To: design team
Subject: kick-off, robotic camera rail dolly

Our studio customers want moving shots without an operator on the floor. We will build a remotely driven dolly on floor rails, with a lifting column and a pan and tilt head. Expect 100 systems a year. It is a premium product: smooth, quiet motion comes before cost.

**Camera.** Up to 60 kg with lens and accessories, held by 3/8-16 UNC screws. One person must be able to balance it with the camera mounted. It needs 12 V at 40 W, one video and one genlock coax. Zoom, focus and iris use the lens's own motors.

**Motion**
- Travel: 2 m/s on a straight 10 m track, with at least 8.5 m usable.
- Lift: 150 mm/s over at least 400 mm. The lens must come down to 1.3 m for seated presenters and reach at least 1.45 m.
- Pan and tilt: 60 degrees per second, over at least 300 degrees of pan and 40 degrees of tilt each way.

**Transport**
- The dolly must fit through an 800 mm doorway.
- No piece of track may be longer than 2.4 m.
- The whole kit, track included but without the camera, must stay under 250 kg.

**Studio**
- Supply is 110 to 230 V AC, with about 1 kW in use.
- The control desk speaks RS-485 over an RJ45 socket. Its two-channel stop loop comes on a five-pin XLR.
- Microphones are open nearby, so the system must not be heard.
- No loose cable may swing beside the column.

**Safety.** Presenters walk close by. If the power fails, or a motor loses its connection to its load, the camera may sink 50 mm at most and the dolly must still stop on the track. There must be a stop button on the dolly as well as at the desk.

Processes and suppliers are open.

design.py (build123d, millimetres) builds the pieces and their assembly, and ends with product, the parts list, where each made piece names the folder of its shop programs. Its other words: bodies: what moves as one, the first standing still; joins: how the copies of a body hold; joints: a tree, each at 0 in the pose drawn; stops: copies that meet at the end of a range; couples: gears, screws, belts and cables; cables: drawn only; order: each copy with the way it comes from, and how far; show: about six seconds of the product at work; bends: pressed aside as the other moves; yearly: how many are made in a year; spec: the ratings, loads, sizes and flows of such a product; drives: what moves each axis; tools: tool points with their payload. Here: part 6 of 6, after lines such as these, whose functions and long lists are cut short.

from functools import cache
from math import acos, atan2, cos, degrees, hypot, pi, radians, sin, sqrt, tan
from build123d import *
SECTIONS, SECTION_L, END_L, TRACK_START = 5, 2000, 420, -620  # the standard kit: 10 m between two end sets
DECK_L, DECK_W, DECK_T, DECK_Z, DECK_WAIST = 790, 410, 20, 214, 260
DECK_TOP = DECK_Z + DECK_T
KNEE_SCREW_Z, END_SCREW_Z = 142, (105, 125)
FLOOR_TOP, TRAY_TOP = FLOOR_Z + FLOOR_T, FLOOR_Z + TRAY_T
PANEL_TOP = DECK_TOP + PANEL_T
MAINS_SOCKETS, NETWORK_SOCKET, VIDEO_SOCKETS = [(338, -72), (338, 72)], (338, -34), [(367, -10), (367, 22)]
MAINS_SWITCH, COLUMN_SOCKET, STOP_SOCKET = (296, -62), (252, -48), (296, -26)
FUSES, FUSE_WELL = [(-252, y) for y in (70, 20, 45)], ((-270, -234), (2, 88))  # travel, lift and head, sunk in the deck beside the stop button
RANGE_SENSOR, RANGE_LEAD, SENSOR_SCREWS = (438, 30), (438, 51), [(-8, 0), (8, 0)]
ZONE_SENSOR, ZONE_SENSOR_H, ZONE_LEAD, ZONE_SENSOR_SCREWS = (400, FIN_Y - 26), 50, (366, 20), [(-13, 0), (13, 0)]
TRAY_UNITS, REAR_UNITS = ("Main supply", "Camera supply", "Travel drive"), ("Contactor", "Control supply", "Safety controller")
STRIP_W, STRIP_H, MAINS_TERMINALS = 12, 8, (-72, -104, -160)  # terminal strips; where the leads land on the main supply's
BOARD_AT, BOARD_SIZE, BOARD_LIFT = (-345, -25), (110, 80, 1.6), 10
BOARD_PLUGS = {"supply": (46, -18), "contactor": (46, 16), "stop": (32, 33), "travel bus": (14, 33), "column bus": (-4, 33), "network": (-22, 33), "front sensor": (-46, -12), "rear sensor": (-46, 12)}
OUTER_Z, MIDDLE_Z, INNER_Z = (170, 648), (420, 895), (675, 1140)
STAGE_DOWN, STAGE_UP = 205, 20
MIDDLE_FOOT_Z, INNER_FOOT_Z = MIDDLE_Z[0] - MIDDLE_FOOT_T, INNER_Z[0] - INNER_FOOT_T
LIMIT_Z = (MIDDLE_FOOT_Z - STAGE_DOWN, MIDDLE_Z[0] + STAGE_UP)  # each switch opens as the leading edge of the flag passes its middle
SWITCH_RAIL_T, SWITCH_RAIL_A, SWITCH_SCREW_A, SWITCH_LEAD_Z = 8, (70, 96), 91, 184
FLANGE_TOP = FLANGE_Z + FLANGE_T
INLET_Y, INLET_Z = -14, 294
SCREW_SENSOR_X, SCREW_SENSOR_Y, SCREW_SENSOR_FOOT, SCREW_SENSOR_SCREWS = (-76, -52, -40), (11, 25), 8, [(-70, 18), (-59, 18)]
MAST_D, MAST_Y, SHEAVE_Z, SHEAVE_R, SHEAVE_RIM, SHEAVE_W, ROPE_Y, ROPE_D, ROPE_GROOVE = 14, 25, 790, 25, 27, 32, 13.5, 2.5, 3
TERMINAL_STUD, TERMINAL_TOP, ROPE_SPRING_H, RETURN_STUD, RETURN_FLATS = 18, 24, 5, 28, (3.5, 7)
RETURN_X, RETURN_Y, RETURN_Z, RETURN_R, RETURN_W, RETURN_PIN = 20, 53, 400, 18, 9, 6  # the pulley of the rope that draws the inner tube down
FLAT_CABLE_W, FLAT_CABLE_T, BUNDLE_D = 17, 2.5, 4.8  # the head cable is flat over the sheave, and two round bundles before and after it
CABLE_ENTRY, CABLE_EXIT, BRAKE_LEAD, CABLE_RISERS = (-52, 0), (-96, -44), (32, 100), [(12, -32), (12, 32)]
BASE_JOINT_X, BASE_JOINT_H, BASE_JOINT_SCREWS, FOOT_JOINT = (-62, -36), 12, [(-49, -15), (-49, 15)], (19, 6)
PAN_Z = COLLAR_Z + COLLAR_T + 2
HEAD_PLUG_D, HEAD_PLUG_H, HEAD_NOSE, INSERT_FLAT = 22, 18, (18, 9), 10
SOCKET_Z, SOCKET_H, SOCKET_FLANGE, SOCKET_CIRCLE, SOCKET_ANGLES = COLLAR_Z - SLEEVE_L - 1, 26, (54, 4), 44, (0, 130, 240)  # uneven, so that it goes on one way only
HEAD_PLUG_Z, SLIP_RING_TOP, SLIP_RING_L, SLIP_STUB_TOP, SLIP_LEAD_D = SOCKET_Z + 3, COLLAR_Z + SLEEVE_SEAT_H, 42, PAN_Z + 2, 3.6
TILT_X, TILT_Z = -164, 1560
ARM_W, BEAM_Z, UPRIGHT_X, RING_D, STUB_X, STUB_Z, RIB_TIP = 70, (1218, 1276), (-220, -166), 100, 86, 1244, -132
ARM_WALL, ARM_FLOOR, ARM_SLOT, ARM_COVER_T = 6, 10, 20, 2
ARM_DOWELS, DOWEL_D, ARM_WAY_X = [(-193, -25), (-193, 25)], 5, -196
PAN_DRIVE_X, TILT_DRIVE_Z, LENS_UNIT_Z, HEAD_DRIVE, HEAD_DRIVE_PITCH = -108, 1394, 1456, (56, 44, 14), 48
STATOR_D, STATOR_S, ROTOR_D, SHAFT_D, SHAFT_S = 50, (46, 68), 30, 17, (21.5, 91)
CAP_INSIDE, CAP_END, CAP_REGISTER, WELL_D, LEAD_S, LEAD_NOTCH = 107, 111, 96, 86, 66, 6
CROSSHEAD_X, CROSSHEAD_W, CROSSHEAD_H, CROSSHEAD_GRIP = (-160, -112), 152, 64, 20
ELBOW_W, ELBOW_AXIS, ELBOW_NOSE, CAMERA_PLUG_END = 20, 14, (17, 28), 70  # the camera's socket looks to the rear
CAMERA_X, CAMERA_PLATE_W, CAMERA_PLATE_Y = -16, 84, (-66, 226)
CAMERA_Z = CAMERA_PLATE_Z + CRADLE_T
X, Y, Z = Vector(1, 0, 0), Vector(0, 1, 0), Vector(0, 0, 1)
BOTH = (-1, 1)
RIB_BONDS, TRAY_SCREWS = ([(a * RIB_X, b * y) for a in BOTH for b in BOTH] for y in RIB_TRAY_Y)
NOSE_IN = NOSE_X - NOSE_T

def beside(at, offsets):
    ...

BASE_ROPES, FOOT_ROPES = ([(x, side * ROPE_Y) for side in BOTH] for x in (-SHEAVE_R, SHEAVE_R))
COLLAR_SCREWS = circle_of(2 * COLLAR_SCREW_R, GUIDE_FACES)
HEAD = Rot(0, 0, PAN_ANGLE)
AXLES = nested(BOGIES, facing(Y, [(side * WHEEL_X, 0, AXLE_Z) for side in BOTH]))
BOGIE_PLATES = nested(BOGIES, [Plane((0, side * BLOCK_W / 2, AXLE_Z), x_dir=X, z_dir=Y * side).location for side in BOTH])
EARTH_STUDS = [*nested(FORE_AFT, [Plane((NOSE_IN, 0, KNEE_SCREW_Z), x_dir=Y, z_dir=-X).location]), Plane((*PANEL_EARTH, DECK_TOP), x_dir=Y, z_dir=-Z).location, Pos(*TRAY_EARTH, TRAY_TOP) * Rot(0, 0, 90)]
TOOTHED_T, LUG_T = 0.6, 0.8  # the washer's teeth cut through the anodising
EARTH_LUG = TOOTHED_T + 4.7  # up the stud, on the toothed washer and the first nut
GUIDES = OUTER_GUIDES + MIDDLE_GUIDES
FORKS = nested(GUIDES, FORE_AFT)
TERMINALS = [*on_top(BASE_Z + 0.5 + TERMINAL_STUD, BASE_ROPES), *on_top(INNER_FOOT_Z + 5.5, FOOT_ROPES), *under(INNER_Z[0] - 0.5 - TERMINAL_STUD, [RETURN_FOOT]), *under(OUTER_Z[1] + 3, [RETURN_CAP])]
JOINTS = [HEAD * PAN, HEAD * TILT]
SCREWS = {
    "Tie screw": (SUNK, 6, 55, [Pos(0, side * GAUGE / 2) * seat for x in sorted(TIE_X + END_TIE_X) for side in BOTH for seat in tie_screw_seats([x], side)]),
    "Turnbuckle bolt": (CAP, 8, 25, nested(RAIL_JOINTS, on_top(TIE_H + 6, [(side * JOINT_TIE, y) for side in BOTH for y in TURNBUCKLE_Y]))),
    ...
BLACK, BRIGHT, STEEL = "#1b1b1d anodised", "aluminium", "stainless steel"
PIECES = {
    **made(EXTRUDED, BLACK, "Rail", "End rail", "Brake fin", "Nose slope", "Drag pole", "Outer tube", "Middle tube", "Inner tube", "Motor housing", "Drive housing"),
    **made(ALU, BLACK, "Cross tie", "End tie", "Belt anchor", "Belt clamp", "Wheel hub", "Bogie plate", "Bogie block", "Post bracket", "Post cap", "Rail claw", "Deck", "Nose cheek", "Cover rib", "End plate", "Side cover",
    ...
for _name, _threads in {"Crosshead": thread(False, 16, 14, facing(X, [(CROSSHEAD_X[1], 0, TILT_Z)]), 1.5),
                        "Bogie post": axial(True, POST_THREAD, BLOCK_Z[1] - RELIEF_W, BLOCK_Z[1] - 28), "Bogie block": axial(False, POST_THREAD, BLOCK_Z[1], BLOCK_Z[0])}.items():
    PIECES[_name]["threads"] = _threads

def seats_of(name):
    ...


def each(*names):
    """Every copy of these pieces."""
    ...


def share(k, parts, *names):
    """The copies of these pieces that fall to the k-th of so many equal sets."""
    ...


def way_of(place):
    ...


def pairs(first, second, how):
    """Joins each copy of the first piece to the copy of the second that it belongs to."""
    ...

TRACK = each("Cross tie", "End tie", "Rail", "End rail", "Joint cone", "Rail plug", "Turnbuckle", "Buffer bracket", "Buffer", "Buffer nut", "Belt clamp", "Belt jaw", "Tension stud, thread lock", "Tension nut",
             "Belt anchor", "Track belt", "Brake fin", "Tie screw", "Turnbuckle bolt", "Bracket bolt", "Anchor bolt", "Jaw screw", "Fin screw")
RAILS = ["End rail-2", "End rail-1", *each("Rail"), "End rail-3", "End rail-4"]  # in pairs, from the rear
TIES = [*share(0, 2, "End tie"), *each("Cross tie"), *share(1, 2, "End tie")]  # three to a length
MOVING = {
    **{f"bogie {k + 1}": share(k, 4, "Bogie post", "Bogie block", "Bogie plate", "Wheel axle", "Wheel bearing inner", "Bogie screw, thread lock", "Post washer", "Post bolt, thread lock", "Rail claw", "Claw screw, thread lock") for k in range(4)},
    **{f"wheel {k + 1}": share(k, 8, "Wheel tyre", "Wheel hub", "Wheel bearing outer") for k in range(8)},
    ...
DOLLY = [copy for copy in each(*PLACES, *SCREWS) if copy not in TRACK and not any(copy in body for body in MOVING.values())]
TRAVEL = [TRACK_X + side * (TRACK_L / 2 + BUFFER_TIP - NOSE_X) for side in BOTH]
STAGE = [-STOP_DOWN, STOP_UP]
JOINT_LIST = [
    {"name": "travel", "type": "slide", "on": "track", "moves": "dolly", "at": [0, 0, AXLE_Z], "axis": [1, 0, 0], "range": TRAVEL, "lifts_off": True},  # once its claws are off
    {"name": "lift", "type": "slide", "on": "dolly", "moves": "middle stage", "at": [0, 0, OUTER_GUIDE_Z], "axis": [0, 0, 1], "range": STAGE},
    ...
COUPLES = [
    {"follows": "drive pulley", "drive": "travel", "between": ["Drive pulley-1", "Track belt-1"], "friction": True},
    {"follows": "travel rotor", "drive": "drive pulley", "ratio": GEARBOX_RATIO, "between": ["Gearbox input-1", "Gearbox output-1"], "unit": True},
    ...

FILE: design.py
JOINS = [
    *[[cone, rail, "glue"] for cone, rail in zip(each("Joint cone"), RAILS)], *pairs("Rail plug", "End rail", "press"), *pairs("Belt clamp", "Track belt", "clamp"),
    *pairs("Wheel tyre", "Wheel hub", "press"), *pairs("Wheel bearing outer", "Wheel hub", "press"), *pairs("Post bush", "Post bracket", "press"),
    *pairs("Middle guide rod", "Middle tube", "glue"), *pairs("Inner guide rod", "Inner tube", "glue"), *pairs("Roller pin", "Roller fork", "press"), *pairs("Roller core", "Roller pin", "press"),
    *pairs("Mast rod", "Middle foot", "glue"), *pairs("Mast rod", "Sheave pin", "press"), *pairs("Mast rod", "Keeper pin", "press"), *pairs("Sheave bearing outer", "Sheave", "press"),
    *pairs("Sheave bearing inner", "Sheave pin", "press"), *pairs("Return cheek", "Return pin", "press"), *pairs("Switch lead bush", "Outer tube", "press"), *pairs("Base cable grip", "Column base", "press"),
    *pairs("Brake lead bush", "Column base", "press"), *pairs("Foot cable grip", "Inner foot", "press"), *pairs("Foot joint", "Inner foot", "press"), *pairs("Parallel key", "Ball screw", "press"),
    *pairs("Head sleeve", "Collar", "glue"), *[[dowel, flange, "press"] for dowel, flange in zip(each("Head dowel", "Flange dowel"), each("Inner cap", "Collar", "Crosshead"))],
    *pairs("Arm dowel", "Beam", "press"), *pairs("Tilt stop pin", "Upright", "press"), *pairs("Tilt buffer", "Tilt stop pin", "press"), *pairs("Stator", "Motor can", "glue"), *pairs("Rotor", "Rotor shaft", "glue"),
    *pairs("Joint bearing inner", "Rotor shaft", "press"), *pairs("Circlip", "Rotor shaft", "snap"), *pairs("Encoder ring", "Rotor shaft", "glue"), ["Cable guard-1", "Reducer output-2", "glue"],
    *pairs("Drive tube", "Tube flange", "glue"), *[[seal, tube, "press"] for seal, tube in zip(each("Shaft seal"), each("Drive tube", "Cable guard"))],
    *[[f"Joint bearing outer-{2 * k + 2}", f"End bell-{k + 1}", "press"] for k in (0, 1)],
    ["Screw support sleeve-1", "Ball screw-1", "press"],  # a close fit that the unit's own lock nut clamps against the shoulder
    ["Gearbox input-1", "Servo motor shaft-1", "press"],  # a keyed push fit
]


# ---------------------------------------------------------------- Order of assembly
UP, DOWN = [0, 0, 1], [0, 0, -1]


def put(what, way, travel):
    return [{"put": what, "from": list(way), "travel": travel}]


def along(what, travel, sign=1):
    """Each copy comes in along its own axis; copies that come the same way share a step."""
    ways = {}
    for copy in what:
        name, number = copy.rsplit("-", 1)
        ways.setdefault(tuple(sign * v + 0.0 for v in way_of(seats_of(name)[int(number) - 1])), []).append(copy)
    return [step for way, same in ways.items() for step in put(same, way, travel)]


def driven(what):
    return along(what, max(SCREWS[copy.rsplit("-", 1)[0]][2] for copy in what) + 25)


def group(name, first, *steps):
    return [{"group": name, "steps": [{"put": first}, *(step for some in steps for step in some)]}]


def wheel_steps(k):
    axis = Vector(way_of(AXLES[k]))
    rings = [share(2 * k + n, 16, "Wheel bearing inner", "Wheel bearing outer") for n in (0, 1)]
    return group(f"wheel {k + 1}", share(k, 8, "Wheel tyre"), put(share(k, 8, "Wheel hub"), axis, 55), put(rings[0], axis, 15), put(rings[1], -axis, 15), put(share(k, 8, "Wheel axle"), axis, 60))


def bogie_steps(k):
    plates, across = share(k, 4, "Bogie plate"), way_of(BOGIE_PLATES[2 * k + 1])
    return wheel_steps(2 * k) + wheel_steps(2 * k + 1) + group(
        f"bogie {k + 1}", share(k, 4, "Bogie block"), put(share(k, 4, "Bogie post"), UP, 35), along(plates[:1], 15), put([f"@wheel {2 * k + 1}", f"@wheel {2 * k + 2}"], across, 70),
        along(plates[1:], 15), driven(share(k, 4, "Bogie screw, thread lock")))


def fork_steps(k):
    return group(f"fork {k + 1}", share(k, 12, "Roller fork"), put(share(k, 12, "Roller core", "Roller tyre"), -Vector(way_of(FORKS[k])), 35), along(share(k, 12, "Roller pin"), 25))


def guide_steps(stage):
    forks = [step for k in range(3 * stage, 3 * stage + 3) for step in put([f"@fork {2 * k + 1}", f"@fork {2 * k + 2}"], way_of(GUIDES[k]), 45)]
    return along(share(stage, 2, "Guide plate"), 20) + driven(share(stage, 2, "Guide screw")) + along(share(stage, 2, "Fork shim"), 10) + forks + driven(share(stage, 2, "Fork screw"))


def joint_steps(k, link, *more):
    """Motor, brake, encoder and wave generator are built and tried on the bench, and go in as one unit."""
    def of(*names):
        return share(k, 2, *names)
    back = Vector(way_of(JOINTS[k]))
    front_rings, rear_rings = (share(2 * k + n, 4, "Joint bearing inner", "Joint bearing outer") for n in (0, 1))
    generator = put(of("Wave generator"), -back, 50) + put(of("Circlip"), -back, 30)
    if k == 0:  # the pan's tube goes with the motor, the tilt's with the reducer
        on_motor, on_reducer = put(["@drive tube"], back, 105) + driven(each("Tube flange screw")) + generator + put(of("Shaft seal"), -back, 30), []
    else:
        on_motor, on_reducer = driven(each("Encoder screw")) + generator, put(each("Cable guard"), back, 100) + put(of("Shaft seal"), back, 80)
    return group(f"rotor {k + 1}", of("Rotor shaft"), put(of("Rotor"), back, 50), put(front_rings, -back, 25), put(rear_rings, back, 30)) + group(
        f"motor {k + 1}", of("Motor can"), put(of("Stator"), back, 30), put([f"@rotor {k + 1}"], back, 55), put(of("End bell"), back, 30), put(of("Brake body", "Brake disc"), back, 25), driven(of("Brake screw")),
        put(of("Encoder head", "Encoder ring"), back, 15), on_motor) + group(
        link.lower(), each(link), put(of("Reducer case", "Reducer output"), -back, 45), on_reducer, put([f"@motor {k + 1}"], back, 100), driven(of("Reducer screw")),
        put(of("Cap spacer"), back, 55), along(of("Head drive"), 55), driven(of("Head drive screw")), *more, put(each(("Pan cap", "Tilt cap")[k]), back, 60), driven(of("Joint cap screw")))


def floor_steps(k):
    """The magnet yoke and the two sensors under the floor of a nose, and its earth."""
    return put(share(k, 2, "Range sensor", "Zone sensor", "Magnet yoke"), DOWN, 45) + driven(share(k, 2, "Sensor screw", "Zone sensor screw", "Yoke screw, thread lock")) + bond_steps(k)


def outward(what, travel):
    """Copies come from the end of the track, or of the dolly, that they lie nearer to."""
    return [step for k in (0, 1) for step in put(what[k * len(what) // 2:(k + 1) * len(what) // 2], X * (2 * k - 1), travel)]


def length_steps(k):
    """The k-th length of track: the rear end set, the sections, the front end set. All but the last carry two cones at their front."""
    rails = RAILS[2 * k:2 * k + 2]
    cones = put(share(k, SECTIONS + 1, "Joint cone"), X, 60) if k <= SECTIONS else []
    ties = [step for tie in TIES[3 * k:3 * k + 3] for step in put([tie], Y, 20)]
    return group(f"length {k + 1}", rails[:1], ties, put(rails[1:], Y, 20), driven(share(k, SECTIONS + 2, "Tie screw")), cones)


def earth_steps(k):
    return [step for name in ("Earth washer", "Earth nut", "Earth lug", "Lug nut") for step in along([f"{name}-{k + 1}"], 18)]


def bond_steps(k):
    return [step for name in ("Earth washer", "Earth lug") for step in along([f"{name}-{len(EARTH_STUDS) + k + 1}"], 10)] + driven([f"Bond screw-{k + 1}"])


HEAD_X = HEAD.x_axis.direction
LAY_TRACK = [
    *[step for k in range(SECTIONS + 2) for step in length_steps(k)], {"put": ["@length 1"]}, *[step for k in range(1, SECTIONS + 2) for step in put([f"@length {k + 1}"], X, 60)],
    *along(each("Rail plug"), 20), *put(each("Turnbuckle"), UP, 20), *put(each("Buffer bracket", "Brake fin", "Belt anchor"), UP, 80), *driven(each("Turnbuckle bolt", "Bracket bolt", "Fin screw", "Anchor bolt")),
]
BUILD_DOLLY = [
    *[step for k in range(4) for step in bogie_steps(k)],
    *group("carrier", each("Drive carrier"), put(each("Gearbox case", "Gearbox output", "Gearbox input"), UP, 45), driven(each("Gearbox screw")),
           put(share(0, 2, "Servo motor case", "Servo motor shaft"), X, 40), driven(each("Travel motor screw")), put(each("Drive pulley"), DOWN, 35), driven(["Pulley set screw, thread lock-1"]),
           *[put(share(k, 2, "Idler sleeve", "Idler pulley"), DOWN, 40) for k in (0, 1)], driven(each("Idler screw, thread lock")), put(each("Carrier spacer"), UP, 90)),
    *group("travel drive", each("Drive plate"), put(each("Mains filter"), UP, 20), driven(each("Unit screw")[:2]), floor_steps(0), put(["@carrier"], DOWN, 115), driven(each("Carrier screw, thread lock"))),
    *group("controls", each("Board plate"), put(each("Board spacer"), UP, 15), put(each("Motion board"), UP, 15), driven(each("Board screw")),
           put(each(*REAR_UNITS), UP, 20), driven(each("Unit screw")[2:]), floor_steps(1)),
    *group("supplies", each("Tray"), put(each(*TRAY_UNITS, "Terminal cover"), UP, 20), driven(each("Supply screw, thread lock", "Tray earth screw")), earth_steps(3)),
    *[step for k in (0, 1) for step in group(f"nose {k + 1}", share(k, 2, "Nose slope"), along(share(k, 2, "Braking resistor"), 30, -1), driven(share(k, 2, "Resistor screw")),
                                              driven(share(k, 2, "Earth screw")), earth_steps(k))],
    *group("panel", each("Connector panel"), put(each("Mains inlet", "Mains outlet", "Network socket", "Stop socket", "Video socket", "Mains switch", "Column socket", "Fuse holder"), UP, 35), driven(each("Socket screw")),
           put(share(0, 2, "Small panel nut") + each("Large panel nut"), DOWN, 35), driven(each("Panel earth screw")), earth_steps(2)),
    *group("dolly", each("Deck"), put(each("Emergency stop button", "Travel fuse", "Lift fuse", "Head fuse"), UP, 70), put(each("Button nut") + share(1, 2, "Small panel nut"), DOWN, 50),
           bond_steps(2), put(each("Nose cheek"), DOWN, 20), put(each("Cover rib"), DOWN, 130), driven(each("Rib screw")), put(each("Post bracket"), DOWN, 130),
           put(each("Post bush"), DOWN, 50), driven(each("Deck screw")), put(["@travel drive"], DOWN, 130), put(["@controls"], DOWN, 110), driven(each("Floor screw")),
           put(["@supplies"], DOWN, 140), put(each("Earth washer")[-len(RIB_BONDS):], DOWN, 10), driven(each("Tray screw, thread lock", "Rib bond screw")),
           put(["@nose 1"], X, 90), put(["@nose 2"], -X, 90), put(["End plate-1"], X, 25), put(["End plate-2"], -X, 25), driven(each("Nose screw")),
           put([f"@bogie {k + 1}" for k in range(4)], DOWN, 160), put(each("Post washer"), UP, 10), put(each("Post bolt, thread lock"), UP, 25), put(each("Post cap"), UP, 20),
           driven(each("Post cap screw")), driven(each("Height screw, thread lock")), put(["Side cover-1"], -Y, 40), put(["Side cover-2"], Y, 40), driven(each("Cover screw")),
           put(["@panel"], UP, 40), driven(each("Panel screw")), bond_steps(3),
           put(each("Pole foot"), -Y, 20), driven(each("Pole foot screw")), put(each("Pole plate"), -X, 20), driven(each("Pole plate screw")), put(each("Pole keeper"), -X, 25),
           driven(each("Keeper screw")), put(each("Drag pole"), -Y, 100), driven(each("Pole screw"))),
]
BUILD_COLUMN = [
    *[step for k in range(12) for step in fork_steps(k)],
    *group("lift motor", each("Motor plate"), put(share(1, 2, "Servo motor case", "Servo motor shaft"), UP, 40), driven(each("Lift motor screw")), put(each("Motor pulley"), DOWN, 25), driven(["Pulley set screw, thread lock-2"])),
    *group("sheave", each("Sheave"), put(share(0, 2, "Sheave bearing inner", "Sheave bearing outer"), -Y, 12), put(share(1, 2, "Sheave bearing inner", "Sheave bearing outer"), Y, 12)),
    *group("switches", each("Switch rail"), along(each("Limit switch"), 12), driven(each("Limit switch screw"))),
    *group("outer tube", each("Outer tube"), put(["@switches"], DOWN, 280), driven(each("Switch rail screw")), along(each("Switch lead bush"), 10)),
    *group("flange", each("Column flange"), put(each("Handle post", "Lift drive"), UP, 20), driven(each("Handle post screw", "Lift drive screw")), put(each("Motor housing", "Drive housing"), UP, 80),
           driven(each("Housing screw")), along(each("Column inlet", "Inlet nut"), 15)),
    *group("return pulley", each("Return cheek")[:1], put(each("Return pin"), X, 12), put(each("Return sleeve", "Return pulley"), X, 22), put(each("Return cheek")[1:], X, 12)),
    *group("inner foot", each("Inner foot"), along(each("Foot cable grip", "Foot joint"), 15), along(each("Rope terminal")[4:], 15)),
    *group("inner cap", each("Inner cap"), put(each("Head dowel"), UP, 25), put(each("Socket spacer"), DOWN, 15), put(each("Head socket"), DOWN, 20), driven(each("Head socket screw"))),
    *group("column", each("Ball screw", "Ball nut"), put(each("Slide washer"), UP, 65), put(each("Middle foot"), UP, 65), along(each("Nut screw, thread lock"), 30), put(each("Stop washer"), UP, 10), driven(each("Stop screw, thread lock")),
           put(each("Screw support housing", "Screw support sleeve"), DOWN, 65), put(each("Column base"), DOWN, 60), driven(each("Support screw")),
           along(each("Rubber stop", "Base cable grip", "Brake lead bush") + each("Rope terminal")[:2], 25), put(each("Base joint"), UP, 20), driven(each("Base joint screw")),
           put(each("Mast rod"), UP, 80), put(["@inner foot"], UP, 205), put(["@sheave"], UP, 75), put(each("Sheave spacer"), UP, 50), along(each("Sheave pin", "Keeper pin"), 70),
           along(each("Rope terminal")[2:4], 25), along(each("Rope spring"), 15), along(each("Rope nut")[:2], 12),
           put(each("Inner tube"), UP, 160), driven(each("Inner foot screw")), put(each("Inner guide rod"), UP, 470), put(each("Middle tube"), UP, 730), driven(each("Middle foot screw")),
           put(each("Middle guide rod"), UP, 730), put(["@return pulley"], DOWN, 20), driven(each("Return screw")),
           put(["@outer tube"], UP, 980), driven(each("Base screw")), put(each("Pillar"), UP, 980), driven(share(0, 2, "Pillar screw")),
           put(["@flange"], UP, 920), driven(share(1, 2, "Pillar screw")), along(each("Foot block"), 20), driven(each("Foot block screw")),
           put(each("Parallel key"), X, 8), put(each("Screw brake body", "Screw brake disc"), DOWN, 45), driven(each("Screw brake screw")), put(each("Screw pulley"), DOWN, 25), along(["Pulley set screw, thread lock-3"], 40),
           put(each("Screw sensor"), DOWN, 45), driven(each("Screw sensor screw")),
           put(["@lift motor"], DOWN, 160), [{"put": each("Lift belt"), "in_place": "wound"}],  # hooked round the motor's pulley and, with the motor slid in, pushed up on the screw's, which has no flanges
           driven(each("Motor plate screw")), put(each("Return terminal"), UP, 30),  # on its rope, it stands 38 mm out of the tube, and the cap is lowered over it
           put(each("Outer cap"), UP, 520), driven(each("Outer cap screw")), along(each("Rope nut")[2:], 30), put(each("Middle cap"), UP, 250), driven(each("Middle cap screw")), put(["@inner cap"], UP, 65), driven(each("Inner cap screw")),
           guide_steps(0), guide_steps(1), driven(each("Jacking screw", "Fork jacking screw")), along(each("Bay plate"), 10), driven(each("Bay plate screw")), put(each("Housing lid"), UP, 20), driven(each("Lid screw")), put(each("Handle"), UP, 20), driven(each("Handle screw"))),
]
BUILD_HEAD = [
    *group("drive tube", each("Tube flange"), put(each("Drive tube"), DOWN, 10)),
    *joint_steps(0, "Beam"),
    *joint_steps(1, "Upright", along(each("Lens interface"), 55), driven(each("Lens interface screw")), along(each("Tilt stop pin"), 30), along(each("Tilt buffer"), 20)),
    *group("collar", each("Collar"), put(each("Head sleeve"), DOWN, 25), put(each("Slip ring stator", "Slip ring rotor"), DOWN, 80), put(each("Head plug"), DOWN, 25),
           driven(each("Sleeve set screw, thread lock")), put(each("Flange dowel")[:1], UP, 10)),
    *group("crosshead", each("Crosshead"), along(each("Flange dowel")[1:], 10)),
    *group("cradle", each("Cradle"), put(each("Cradle heel"), UP, 10), driven(each("Heel screw")), put(each("Hanger rod"), UP, 30), driven(each("Hanger screw", "Rod lock screw")),
           put(each("Camera plate", "Finder bar"), UP, 30), put(each("Slide nut"), UP, 10), put(each("Balance washer"), DOWN, 10),
           driven(each("Balance screw", "Finder bar screw")), put(each("Rear shelf"), DOWN, 15), driven(each("Shelf screw")), put(each("Steady post", "Finder rod"), UP, 20), driven(each("Steady post screw", "Finder rod screw"))),
    *group("head", ["@beam"], put(["@collar"], DOWN, 20), driven(each("Pan output screw")), put(each("Arm dowel"), UP, 15), put(each("Beam cover"), UP, 25), put(["@upright"], UP, 25), driven(each("Arm screw")),
           put(each("Upright cover"), -HEAD_X, 60), driven(each("Arm cover screw")), put(["@crosshead"], HEAD_X, 20), driven(each("Tilt output screw")), along(each("Camera socket"), 15),
           put(["@cradle"], DOWN, 70), put(each("Hanger washer"), UP, 10), driven(each("Hanger top screw")), driven(each("Pinch screw"))),
]
ORDER = [
    *LAY_TRACK, *BUILD_DOLLY, *put(["@dolly"], UP, 120),
    *put(share(0, 2, "Rail claw"), -Y, 40), *put(share(1, 2, "Rail claw"), Y, 40), *driven(each("Claw screw, thread lock")),
    *outward(each("Tension stud, thread lock"), 80), *along(each("Tension nut")[::2], 35, -1), *along(each("Tension nut")[1::2], 30),
    *[{"put": [clamp], "path": [[-14 * side, 0, 0], [0, 0, 60]]} for clamp, side in zip(each("Belt clamp"), BOTH)],
    {"put": each("Track belt"), "in_place": "threaded"},  # its end is pushed in along the rail, and the carrier's walls lead it round the pulley, which is jogged
    *put(each("Belt jaw"), UP, 55), *driven(each("Jaw screw")),
    *along(each("Buffer"), 125), *along(share(0, 4, "Buffer nut") + share(2, 4, "Buffer nut"), 110, -1), *along(share(1, 4, "Buffer nut") + share(3, 4, "Buffer nut"), 135),
    *BUILD_COLUMN, *put(["@column"], UP, 130), *driven(each("Flange bolt")), *bond_steps(4), *put(each("Column plug"), UP, 20),
    *BUILD_HEAD, *put(["@head"], UP, 55),
    *[{"put": [copy], "path": [[0, 0, -35], [x, y, 0]]} for copy, (x, y) in zip(each("Collar screw"), COLLAR_SCREWS)],
    *put(each("Camera"), UP, 20), *along(each("Camera screw", "Camera plug"), 25), *put(each("Steady bar"), UP, 75), *along(each("Star knob", "Ball knob"), 20),
]


# ---------------------------------------------------------------- Cables
def lead(d, finish, body, *way, frame=Location()):
    """Straight runs with round corners. A name in the way is the body that carries the points after it."""
    points = []
    for stop in way:
        if isinstance(stop, str):
            body = stop
        else:
            points.append((body, (frame * Pos(*stop)).position))
    runs = [(b - a).normalized() for (_, a), (_, b) in zip(points, points[1:])]
    through = []
    for (body, at), come, go in zip(points, runs[:1] + runs, runs + runs[-1:]):
        back = 3.1 * d * tan(radians(come.get_angle(go)) / 2)
        for spot, heading in ((at - come * back, come), (at + go * back, go))[:2 if back > 0.1 else 1]:
            if not through or (spot - Vector(through[-1][1])).length > 0.8:
                through.append([body, [round(v, 2) for v in spot], [round(v, 4) for v in heading]])
    return {"d": d, "finish": finish, "through": through}


def wire(d, *way, finish="black rubber"):
    return lead(d, finish, "dolly", *way)


def arm_wire(d, *way, body="arm"):
    return lead(d, "black rubber", body, *way, frame=HEAD)


def on_board(plug, z):
    """A plug of the motion board, and the point above it where its cable turns."""
    x, y = beside(BOARD_AT, [BOARD_PLUGS[plug]])[0]
    return (x, y, FLOOR_TOP + BOARD_LIFT + BOARD_SIZE[2]), (x, y, z)


def over_sheave(y):
    return [["middle stage", [SHEAVE_R * x, y, SHEAVE_Z + SHEAVE_R * z], [z, 0, -x]] for x, z in ((-1, 0), (0, 1), (1, 0))]


def rope_end(k, body, sign):
    """Where the rope leaves the k-th terminal."""
    at = TERMINALS[k] * Pos(0, 0, TERMINAL_TOP)
    return [body, list(at.position), [sign * v for v in way_of(at)]]


def lift_rope(k):
    return {"d": ROPE_D, "finish": STEEL, "through": [rope_end(k, "dolly", 1), *over_sheave(BASE_ROPES[k][1]), rope_end(k + 2, "inner stage", -1)]}


def return_rope():
    turn = [["middle stage", [RETURN_X, RETURN_Y + RETURN_R * y, RETURN_Z + RETURN_R * z], [0, -z, y]] for y, z in ((-1, 0), (0, -1), (1, 0))]
    return {"d": ROPE_D, "finish": STEEL, "through": [rope_end(4, "inner stage", 1), *turn, rope_end(5, "dolly", -1)]}


def flat_cable():
    """Runs over the sheave between the ropes, so that its length never changes."""
    level = OUTER_Z[0] + BASE_JOINT_H / 2
    rising = wire(FLAT_CABLE_T, (BASE_JOINT_X[1], 0, level), (-SHEAVE_R, 0, level), (-SHEAVE_R, 0, level + 12))
    return {**rising, "through": rising["through"] + over_sheave(0) + [["inner stage", [SHEAVE_R, 0, INNER_Z[0] + 3], DOWN]]}


def riser(side):
    """A bundle of the head cable, from the flat run up the inner tube and into the side of the head's socket."""
    turn, (x, y), entry = INNER_FOOT_Z - 23, CABLE_RISERS[side > 0], SOCKET_Z - SOCKET_H + 8
    share = HEAD_PLUG_D / 2 / hypot(x, y)
    return lead(BUNDLE_D, "black rubber", "inner stage", (SHEAVE_R, side * 3, INNER_FOOT_Z + 0.5), (SHEAVE_R, side * 3, turn), (x, y, turn), (x, y, entry), (share * x, share * y, entry))


def to_slip_ring(side):
    """The leads of its stator, to the head's plug."""
    return lead(SLIP_LEAD_D, "black rubber", "inner stage", (0, side * PAIR, HEAD_PLUG_Z + HEAD_PLUG_H), (0, side * PAIR, SLIP_RING_TOP - SLIP_RING_L))


def through_pan(side, *way):
    """The leads of the slip ring's rotor, up the drive tube. They turn with the arm, so nothing is twisted."""
    y = side * (SLIP_LEAD_D / 2 + 0.05)
    return arm_wire(SLIP_LEAD_D, (0, y, SLIP_STUB_TOP), (0, y, PAN_Z + 104.5), (-24, side * PAIR, PAN_Z + 103.5), *way)


def through_tilt(d, side, *way):
    """Under the tilt cap and through the shaft to the camera socket."""
    return arm_wire(d, *way, (TILT_X - 104.5, side * PAIR, TILT_Z), (TILT_X - 80, side * PAIR, TILT_Z), "cradle", (TILT_X, side * PAIR, TILT_Z), (CROSSHEAD_X[1] - 10, side * PAIR, TILT_Z))


PAIR = BUNDLE_D / 2 + 0.05  # two bundles side by side
PAN_DRIVE_TOP, TILT_DRIVE_TOP = BEAM_Z[0] + ARM_FLOOR + HEAD_DRIVE[2], UPRIGHT_X[1] - ARM_FLOOR - HEAD_DRIVE[2]
LUG_X, LUG_Z, TRAY_LUG_Z, FLOOR_LUG_Z = NOSE_IN - EARTH_LUG - 0.4, DECK_TOP - EARTH_LUG - 0.8, TRAY_TOP + EARTH_LUG + 0.8, FLOOR_TOP + TOOTHED_T + LUG_T
BRAID, EARTH, LIVE = "#7d7d80 plastic", "#7fb800 plastic", "#a0522d plastic"
# 110 to 230 V, 1.0 kW in use: inlet > fuse T12.5 A in the live core > filter > two-pole switch > outlet and the three supplies, in sheathed leads of 3 x 1.5 mm2 (16 A).
#     Earth runs in those leads, and in 2.5 mm2 from the inlet to the front nose, panel, drive plate, deck, tray, board plate and rear nose, each with a lug on a toothed washer; a strap takes it on to the column,
#     and a screw on a toothed washer from the tray to each cover rib.
# 48 V, 31 A: main supply > contactor > three fuse holders in the deck, in 4 mm2; the return runs from the contactor beside each feed. The drives' input limits add up to the supply's current: travel 19 A, lift 7 A, head 5 A.
#     Fuse 25 A, 4 mm2: travel drive. It gives its 560 N up to 1.3 m/s and 370 N at 2 m/s, and dumps into the two resistors.
#         Starts and stops are ramped at 2.5 m/s2: 400 N with the full load, where 730 N would lift the trailing wheels under the raised column.
#     Fuse 15 A, 1.5 mm2, through the column plug: lift drive. It reads the two limit switches, and opens the motor's brake and the screw's.
#         It compares the screw sensor with the motor's encoder. When they are 1 mm apart at the head, as when the belt breaks, it lets both brakes close, and the full load stops within 15 mm.
#     Fuse 7.5 A, 0.75 mm2, through the column plug, the head's plug and four rings each way of the slip ring: pan and tilt drives, 2.5 A each when rated and 4.6 A at their peak.
#     Each drive feeds its motor and reads its encoder, and switches its brake from the brake rail.
# 24 V, 3.2 A: control supply > motion board (0.3 A, with the range sensors), safety controller (0.3 A, with the zone sensors) and contactor coil; the brake rail (1.7 A) passes the safety controller's delayed contacts.
#     Stop: the button on the deck and the desk's loop in the stop socket, two channels each, go to the safety controller, which also reads the zone sensors and the travel drive's encoder output.
#     On a stop its instant contacts open the quick-stop pair, which is wired to the quick-stop inputs of all four drives, through column plug, head plug and slip ring; they brake at once, without the board or CAN.
#     After 0.9 s, whatever they have done, it opens the brake rail, which also feeds every drive's safe torque off, and the board's stop loop in series with the contactor's coil.
#     Faster than 0.5 m/s toward the end over a brake fin, it opens them without delay. A mirror contact that stays open, or a channel that differs, bars the restart.
# 12 V, 6 A: camera supply > column plug > head cable > lens interface, camera and lens (3.5 A). It has a mains supply of its own, so the camera runs on through a stop.
# CAN joins the board to the four drives and the lens interface, which drives zoom, focus and iris; RS-485 joins the board to the desk through the network socket.
# Video and genlock each have a BNC socket and a coax of their own.
# The head cable is two bundles: 48 V pair, brake rail, quick-stop pair and CAN pair in one, 12 V pair and the two micro coax in the other.
CABLES = [
    lift_rope(0), lift_rope(1), return_rope(), flat_cable(), riser(-1), riser(1), to_slip_ring(-1), to_slip_ring(1),
    # Mains
    wire(4, (340, -78, 213), (340, -78, 194), (365, -75, 194), (365, -75, 207), finish=LIVE),
    wire(4, (370, -69, 207), (370, -69, 195), (304, -73, 156), (244, 34, 154), (244, 34, 141), finish=LIVE),
    wire(7, (332, -72, 213), (332, -72, 176), (244, 46, 166), (244, 46, 141), finish=LIVE),
    wire(8, (186, 40, 141), (186, 40, 168), (242, -48, 164), (293, -68, 184), (293, -68, 209), finish=LIVE),
    wire(8, (291, -58, 209), (291, -58, 184), (188, -72, 184), (134, MAINS_TERMINALS[0], 184), (134, MAINS_TERMINALS[0], 146), finish=LIVE),
    wire(8, (301, -59, 209), (301, -59, 192), (360, -20, 162), (388, 37, 162), (338, 72, 199), (338, 72, 213), finish=LIVE),
    wire(8, (134, MAINS_TERMINALS[1], 146), (134, MAINS_TERMINALS[1], 196), (114, 44, 177), (119, 108, 152), (119, 108, 135), finish=LIVE),
    wire(8, (134, MAINS_TERMINALS[2], 146), (134, MAINS_TERMINALS[2], 180), (-128, -114, 178), (-150, -76, 178), (-190, -76, 158), (-190, -76, 142), finish=LIVE),
    # Earth
    wire(3, (342, -65, 213), (342, -65, 187), (405, -78, 152), (LUG_X, -78, KNEE_SCREW_Z), (LUG_X, -16, KNEE_SCREW_Z), finish=EARTH),
    wire(3, (LUG_X, 16, KNEE_SCREW_Z), (LUG_X, 28, KNEE_SCREW_Z), (435, 28, KNEE_SCREW_Z), (332, 80, 203), (296, 80, LUG_Z), finish=EARTH),
    wire(3, (296, 52, LUG_Z), (296, 28, LUG_Z), (300, 31, 200), (300, 31, FLOOR_LUG_Z), finish=EARTH),
    wire(3, (300, 59, FLOOR_LUG_Z), (300, 59, 144), (222, -7, 202), (204, -80, 200), (204, -80, DECK_Z - TOOTHED_T - LUG_T), finish=EARTH),
    wire(3, (176, -80, DECK_Z - TOOTHED_T - LUG_T), (176, -64, 204), (134, -31, TRAY_LUG_Z), finish=EARTH),
    wire(3, (134, -59, TRAY_LUG_Z), (-172, -59, FLOOR_LUG_Z), finish=EARTH),
    wire(3, (-172, -31, FLOOR_LUG_Z), (-172, 1, FLOOR_LUG_Z), (-361, 1, KNEE_SCREW_Z), (-LUG_X, 16, KNEE_SCREW_Z), finish=EARTH),
    wire(6, (200, -116, DECK_TOP + TOOTHED_T + LUG_T), (184, -110, 254), (150, -110, 254), (155, -152, 250), (140, -152, FLANGE_TOP + TOOTHED_T + LUG_T), finish=BRAID),
    # 48 V: to the contactor, to the three fuses, to the travel drive, to the column for lift and head, and the two returns; 12 V; 24 V
    wire(4.5, (-134, -70, 146), (-134, -70, 169), (-172, -22, 186), (-198, 22, 186), (-198, 22, 172)),
    wire(4.5, (-134, -84, 146), (-134, -84, 165), (-198, -11, 187), (-198, 34, 187), (-198, 34, 172)),
    wire(4.5, (-231, 45, 172), (-231, 45, 192), (-246, 45, 192)),
    *[wire(4.5, (-252, 45 + 6 * side, 192), (-252, 45 + 19 * side, 192)) for side in BOTH],
    wire(4.5, (*FUSES[0], 181), (*FUSES[0], 160), (-244, 82, 142), (-181, 82, 145), (-139, 56, 191), (-118, 108, 208), (-118, 108, 139)),
    wire(4, (*FUSES[1], 181), (*FUSES[1], 165), (-244, -4, 169), (-123, -83, 198), (-91, -120, 197), (137, -128, 188), (147, -55, 188), (244, -47, 201), (244, -47, 217)),
    wire(3, (*FUSES[2], 181), (*FUSES[2], 165), (-204, -61, 173), (-166, -61, 189), (-107, -113, 192), (107, -128, 182), (147, -20, 163), (248, -41, 211), (248, -41, 217)),
    wire(4.5, (-231, 66, 172), (-231, 66, 193), (-138, 79, 191), (-118, 100, 174), (-118, 100, 139)),
    wire(4.5, (-231, 56, 172), (-231, 56, 190), (-228, -30, 195), (-148, -78, 205), (-97, -128, 210), (125, -123, 196), (143, -66, 196), (196, -17, 187), (250, -48, 203), (250, -48, 217)),
    wire(5, (119, 126, 135), (119, 126, 162), (109, -39, 216), (189, -41, 169), (255, -41, 197), (255, -41, 217)),
    wire(4, *on_board("supply", 155), (-276, -70, 155), (-276, -70, 142)),
    wire(4, (-276, -14, 142), (-276, -14, 171), (-296, 29, 171), (-296, 29, 157)),
    # Into the safety controller: button, desk loop, zone sensors, mirror contact
    wire(4, (-300, 71, 178), (-300, 84, 178), (-394, 80, 178), (-394, 80, 157)),
    wire(4, (*STOP_SOCKET, 213), (*STOP_SOCKET, 189), (187, 8, 196), (97, 149, 194), (-104, 106, 201), (-142, 44, 205), (-281, 34, 206), (-394, 60, 166), (-394, 60, 157)),
    wire(4, (380, ZONE_LEAD[1], 92), (*ZONE_LEAD, 92), (*ZONE_LEAD, 135), (171, 21, 135), (38, 80, 125), (-281, 87, 164), (-296, 81, 157)),
    wire(4, (-380, ZONE_LEAD[1], 92), (-ZONE_LEAD[0], ZONE_LEAD[1], 92), (-ZONE_LEAD[0], ZONE_LEAD[1], 172), (-394, 30, 187), (-394, 30, 157)),
    wire(3, (-231, 29, 172), (-231, 29, 185), (-296, 44, 164), (-296, 44, 157)),
    # Out of it: the board's stop loop and on to the coil; brake rail, safe torque off and quick stop to the travel drive; brake rail to the column; quick-stop pair to the column
    wire(3, *on_board("stop", 167), (-296, 37, 167), (-296, 37, 157)),
    wire(3, *on_board("contactor", 155), (-231, 20, 186), (-231, 20, 172)),
    wire(5, (-394, 70, 157), (-394, 70, 176), (-288, 87, 192), (-142, 87, 192), (-118, 124, 192), (-118, 124, 139)),
    wire(4, (-394, 45, 157), (-394, 45, 166), (-352, -23, 194), (-156, -56, 211), (-98, -107, 211), (70, -107, 195), (123, -101, 195), (142, -78, 204), (259, -49, 191), (259, -49, 217)),
    wire(3, (-394, 52, 157), (-394, 52, 163), (-345, -3, 200), (-134, -66, 205), (-100, -113, 205), (110, -116, 208), (208, 17, 206), (254, -47, 207), (254, -47, 217)),
    # Buses, range sensors, video and genlock
    wire(3, *on_board("travel bus", 145), (-307, 21, 171), (-263, 78, 185), (-143, 88, 184), (-118, 140, 150), (-118, 140, 139)),
    wire(3, *on_board("column bus", 139), (-143, -90, 194), (-116, -118, 204), (115, -118, 204), (143, -87, 204), (244, -53, 204), (244, -53, 217)),
    wire(4, *on_board("network", 151), (-140, -69, 188), (-115, -105, 188), (98, -105, 188), (185, -21, 169), (*NETWORK_SOCKET, 198), (*NETWORK_SOCKET, 213)),
    wire(3, *on_board("front sensor", 141), (-300, -37, 160), (-202, -37, 159), (-186, 10, 150), (-186, 68, 128), (140, 82, 130), (400, 79, 130), (*RANGE_LEAD, 130), (*RANGE_LEAD, 99), (438, 38, 99)),
    wire(3, *on_board("rear sensor", 141), (-407, -13, 141), (-438, 51, 130), (-438, 51, 99), (-438, 38, 99)),
    wire(3, (*VIDEO_SOCKETS[0], 223), (*VIDEO_SOCKETS[0], 206), (255, -55, 206), (255, -55, 217)),
    wire(3, (*VIDEO_SOCKETS[1], 223), (*VIDEO_SOCKETS[1], 209), (274, -56, 209), (249, -56, 204), (249, -56, 217)),
    # Travel motor with brake, encoder, braking resistors
    wire(8, (-12, 130, 139), (-12, 130, 150), (12, 130, 172), (113, 130, 172), (149, 64, 172), (350, 50, 150), (410, 15, 124.2), (410, 0, 124.2)),
    wire(4, (-12, 146, 139), (-12, 146, 152), (92, 121, 152), (165, 71, 172), (360, 70, 149), (424, 30, 123), (424, 0, 123)),
    wire(4, (-12, 162, 139), (-12, 162, 147), (63, 128, 185), (146, 87, 185), (414, 73, 176), (414, 60, 176)),
    wire(4, (-118, 160, 139), (-118, 160, 152), (-142, 86, 166), (-389, 86, 176), (-414, 66, 176), (-414, 60, 176)),
    # Column: its lead, the lift drive's feed, motor with brake, encoder, screw brake, screw sensor, limit switches, and the two bundles to the flat run
    wire(10, (*COLUMN_SOCKET, PANEL_TOP + 71), (*COLUMN_SOCKET, PANEL_TOP + 118), (131, -102, 299), (91, -117, 299), (-126, -117, INLET_Z), (-126, -86, INLET_Z), finish=BRAID),
    wire(6, (-130, -65, 297), (-130, -45, 297), (-157, -45, 249), (-178, -22, 198), (-178, 40, 198), (-101, 108, 219), (-10, 108, 219), (-14, 96, 270), (-14, 120, 270)),
    wire(6, (4, 120, 270), (4, 100, 270), (4, 100, 190), (-50, 110, 190), (-135, 34, 190), (-135, 34, 232)),
    wire(4, (18, 120, 270), (18, 100, 270), (-9, 116, 191), (-73, 116, 191), (-109, 104, 191), (-109, 72, 191), (-146, 33.5, 225), (-146, 33.5, 232)),
    wire(3, (12, 38, 148), (33.6, 100, 148), (33.6, 100, 270), (33.6, 120, 270)),
    wire(3, (-46, SCREW_SENSOR_Y[1], 148), (-46, 70, 148), (30.4, 100, 148), (30.4, 100, 270), (28, 120, 270)),

    wire(2.5, (5, -84, LIMIT_Z[0]), (-4, -84, LIMIT_Z[0]), (-4, -84, SWITCH_LEAD_Z), (1.4, -93, SWITCH_LEAD_Z), (1.4, -108, SWITCH_LEAD_Z), (104, -108, 175), (104, 110, 175), (44, 110, 217), (44, 110, 270), (44, 120, 270)),
    wire(2.5, (5, -84, LIMIT_Z[1]), (-8, -84, LIMIT_Z[1]), (-8, -84, SWITCH_LEAD_Z), (-1.4, -92, SWITCH_LEAD_Z), (-1.4, -112, SWITCH_LEAD_Z), (105, -112, 212), (105, 105, 212), (52, 105, 212), (52, 105, 270), (52, 120, 270)),
    wire(BUNDLE_D, (-126, -65, 290), (-126, -33, 290), (-102, -33, 191), (-97, -42, 171), (-97.8, -42.2, 142), (-53.8, 1.8, 142), (-53.8, 1.8, OUTER_Z[0])),
    wire(BUNDLE_D, (-121, -65, 294), (-121, -44, 294), (-121, -44, 233), (-99, -47, 197), (-94.2, -45.8, 142), (-50.2, -1.8, 142), (-50.2, -1.8, OUTER_Z[0])),
    # From the slip ring: one bundle to the pan drive and on to the tilt drive, the other to the lens interface
    through_pan(-1, (-61.5, -6, 1242), (-118, -6, 1264), (-118, -6, PAN_DRIVE_TOP)),
    through_pan(1, (-39, PAIR, 1270.5), (-199.5, PAIR, 1270.5), (-193, PAIR, 1303.5), (-206.5, 8, 1442), (TILT_DRIVE_TOP, 8, 1442)),
    arm_wire(BUNDLE_D, (-124, -14, PAN_DRIVE_TOP), (-124, -14, 1260), (-160, -2.6, 1260), (ARM_WAY_X, -2.6, 1260), (ARM_WAY_X, -2.6, 1316), (-212, -4, 1384), (TILT_DRIVE_TOP, -4, 1384)),
    arm_wire(3, (TILT_DRIVE_TOP, 18, 1408), (-199.5, 18, 1408), (-199.5, 18, 1440), (TILT_DRIVE_TOP, 18, 1440)),
    # Pan motor, brake and encoder; tilt motor, brake and encoder
    arm_wire(3, (-STATOR_D / 2, 0, PAN_Z + LEAD_S), (-29, 0, PAN_Z + LEAD_S), (-88, 0, 1238)),
    arm_wire(2, (-32.4, 6, 1263), (-94, 6, 1263), (-94, 6, PAN_DRIVE_TOP)),
    arm_wire(2.5, (-20.7, -7.5, 1272.5), (-48.5, -7.5, 1272.5), (-100, 0, 1247), (-100, 0, PAN_DRIVE_TOP)),
    arm_wire(3, (TILT_DRIVE_TOP, 0, 1408), (-199, 0, 1408), (-216, 0, 1514), (TILT_X - LEAD_S, 0, 1527.5), (TILT_X - LEAD_S, 0, TILT_Z - STATOR_D / 2)),
    arm_wire(2, (TILT_DRIVE_TOP, -16, 1408), (-196, -16, 1408), (-214.5, -8.5, 1471), (-214.5, -8.5, 1519), (-245, -8.5, 1519), (-245, -8.5, 1528.1)),
    arm_wire(2.5, (TILT_DRIVE_TOP, 12, 1400), (-215.5, 12, 1431), (-215.5, 8, 1477.5), (-215.5, 8, 1520), (-252.5, 8.4, 1520), (-252.5, 8.4, 1539.7)),
    # To the camera socket: 12 V and the two coax, and lens control
    through_tilt(BUNDLE_D, -1, (TILT_DRIVE_TOP, -4.4, 1464), (-211.5, -4.4, 1464), (-211.5, -4.4, 1523.5), (-267, -PAIR, 1523.5)),
    through_tilt(4, 1, (TILT_DRIVE_TOP, 4.2, 1470), (-208, 4.2, 1470), (-218, 4.2, 1522.5), (-256.5, 4.2, 1522.5)),
    # From the camera plug: lens control, video and genlock, camera supply; and the lens's own lead
    arm_wire(4, (-100, CAMERA_PLUG_END, 1557), (-100, 85, 1557), (-92, 85, 1535), (-92, -41, 1516), (-74, -80, 1516), (-74, -80, 1529), body="cradle"),
    arm_wire(4, (-95.5, CAMERA_PLUG_END, 1557), (-95.5, 81, 1557), (-84, 86, 1538), (-84, -62, 1497), (-34, -62, 1478), (-34, -44, 1478), body="cradle"),
    arm_wire(5, (-98, CAMERA_PLUG_END, 1562.5), (-98, 103, 1562.5), (-82, 258, 1540), (-68, 258, 1540), body="cradle"),
    lead(7, BRAID, "cradle", (-100, -176, 1560), (-116, -172, 1542), (-104, -128, 1510), (-102, -60, 1484), (-104, -10, 1484), (-78, -10, 1484), frame=HEAD),
]

product = {
    "name": "Robotic camera rail dolly with lifting column and pan-tilt head",
    "yearly": 100,
    "pieces": PIECES,
    "bodies": {"track": TRACK, "dolly": DOLLY, **MOVING},
    "joins": JOINS,
    "joints": JOINT_LIST,
    "couples": COUPLES,
    "stops": [  # travel ends where the buffers are touched; their 40 mm of stroke lie beyond
        {"joint": "travel", "at": TRAVEL[0], "between": ["End plate-2", "Buffer-1"]},
        {"joint": "travel", "at": TRAVEL[1], "between": ["End plate-1", "Buffer-3"]},
        {"joint": "lift", "at": STAGE[0], "between": ["Middle foot-1", "Rubber stop-1"]},
        {"joint": "lift", "at": STAGE[1], "between": ["Ball nut-1", "Stop washer-1"]},
    ],
    "bends": [["Track belt-1", copy] for copy in each("Drive pulley", "Idler pulley")],
    # The lift's figures hold for the middle stage; the head goes twice as far and as fast, with half the force.
    "drives": [
        {"joint": "travel", "by": ["Servo motor case-1", "Servo motor shaft-1"], "rated": 185, "peak": 560, "speed": 2000, "brake": True},
        {"joint": "lift", "by": ["Servo motor case-2", "Servo motor shaft-2"], "rated": 3500, "peak": 7000, "speed": 75, "brake": True},
        {"joint": "pan", "by": ["Stator-1", "Rotor-1"], "rated": 65, "peak": 120, "speed": 60, "brake": True},
        {"joint": "tilt", "by": ["Stator-2", "Rotor-2"], "rated": 65, "peak": 120, "speed": 60, "brake": True},
    ],
    "tools": [{"on": "Camera plate-1", "at": list((HEAD * Pos(CAMERA_X, 0, CAMERA_Z)).position), "payload_kg": 60}],
    "cables": CABLES,
    "order": ORDER,
    "show": [
        {"move": {"travel": 1500, "lift": -STAGE_DOWN, "pan": -50, "tilt": 15}, "seconds": 2.8},
        {"move": {"travel": 750, "lift": -STAGE_DOWN / 2, "pan": 40, "tilt": -30}, "seconds": 1.6},
        {"move": {"travel": 0, "lift": 0, "pan": 0, "tilt": 0}, "seconds": 2.3},
    ],
    "spec": {"grams": 203000, "volts": 230, "watts": 1000},
}
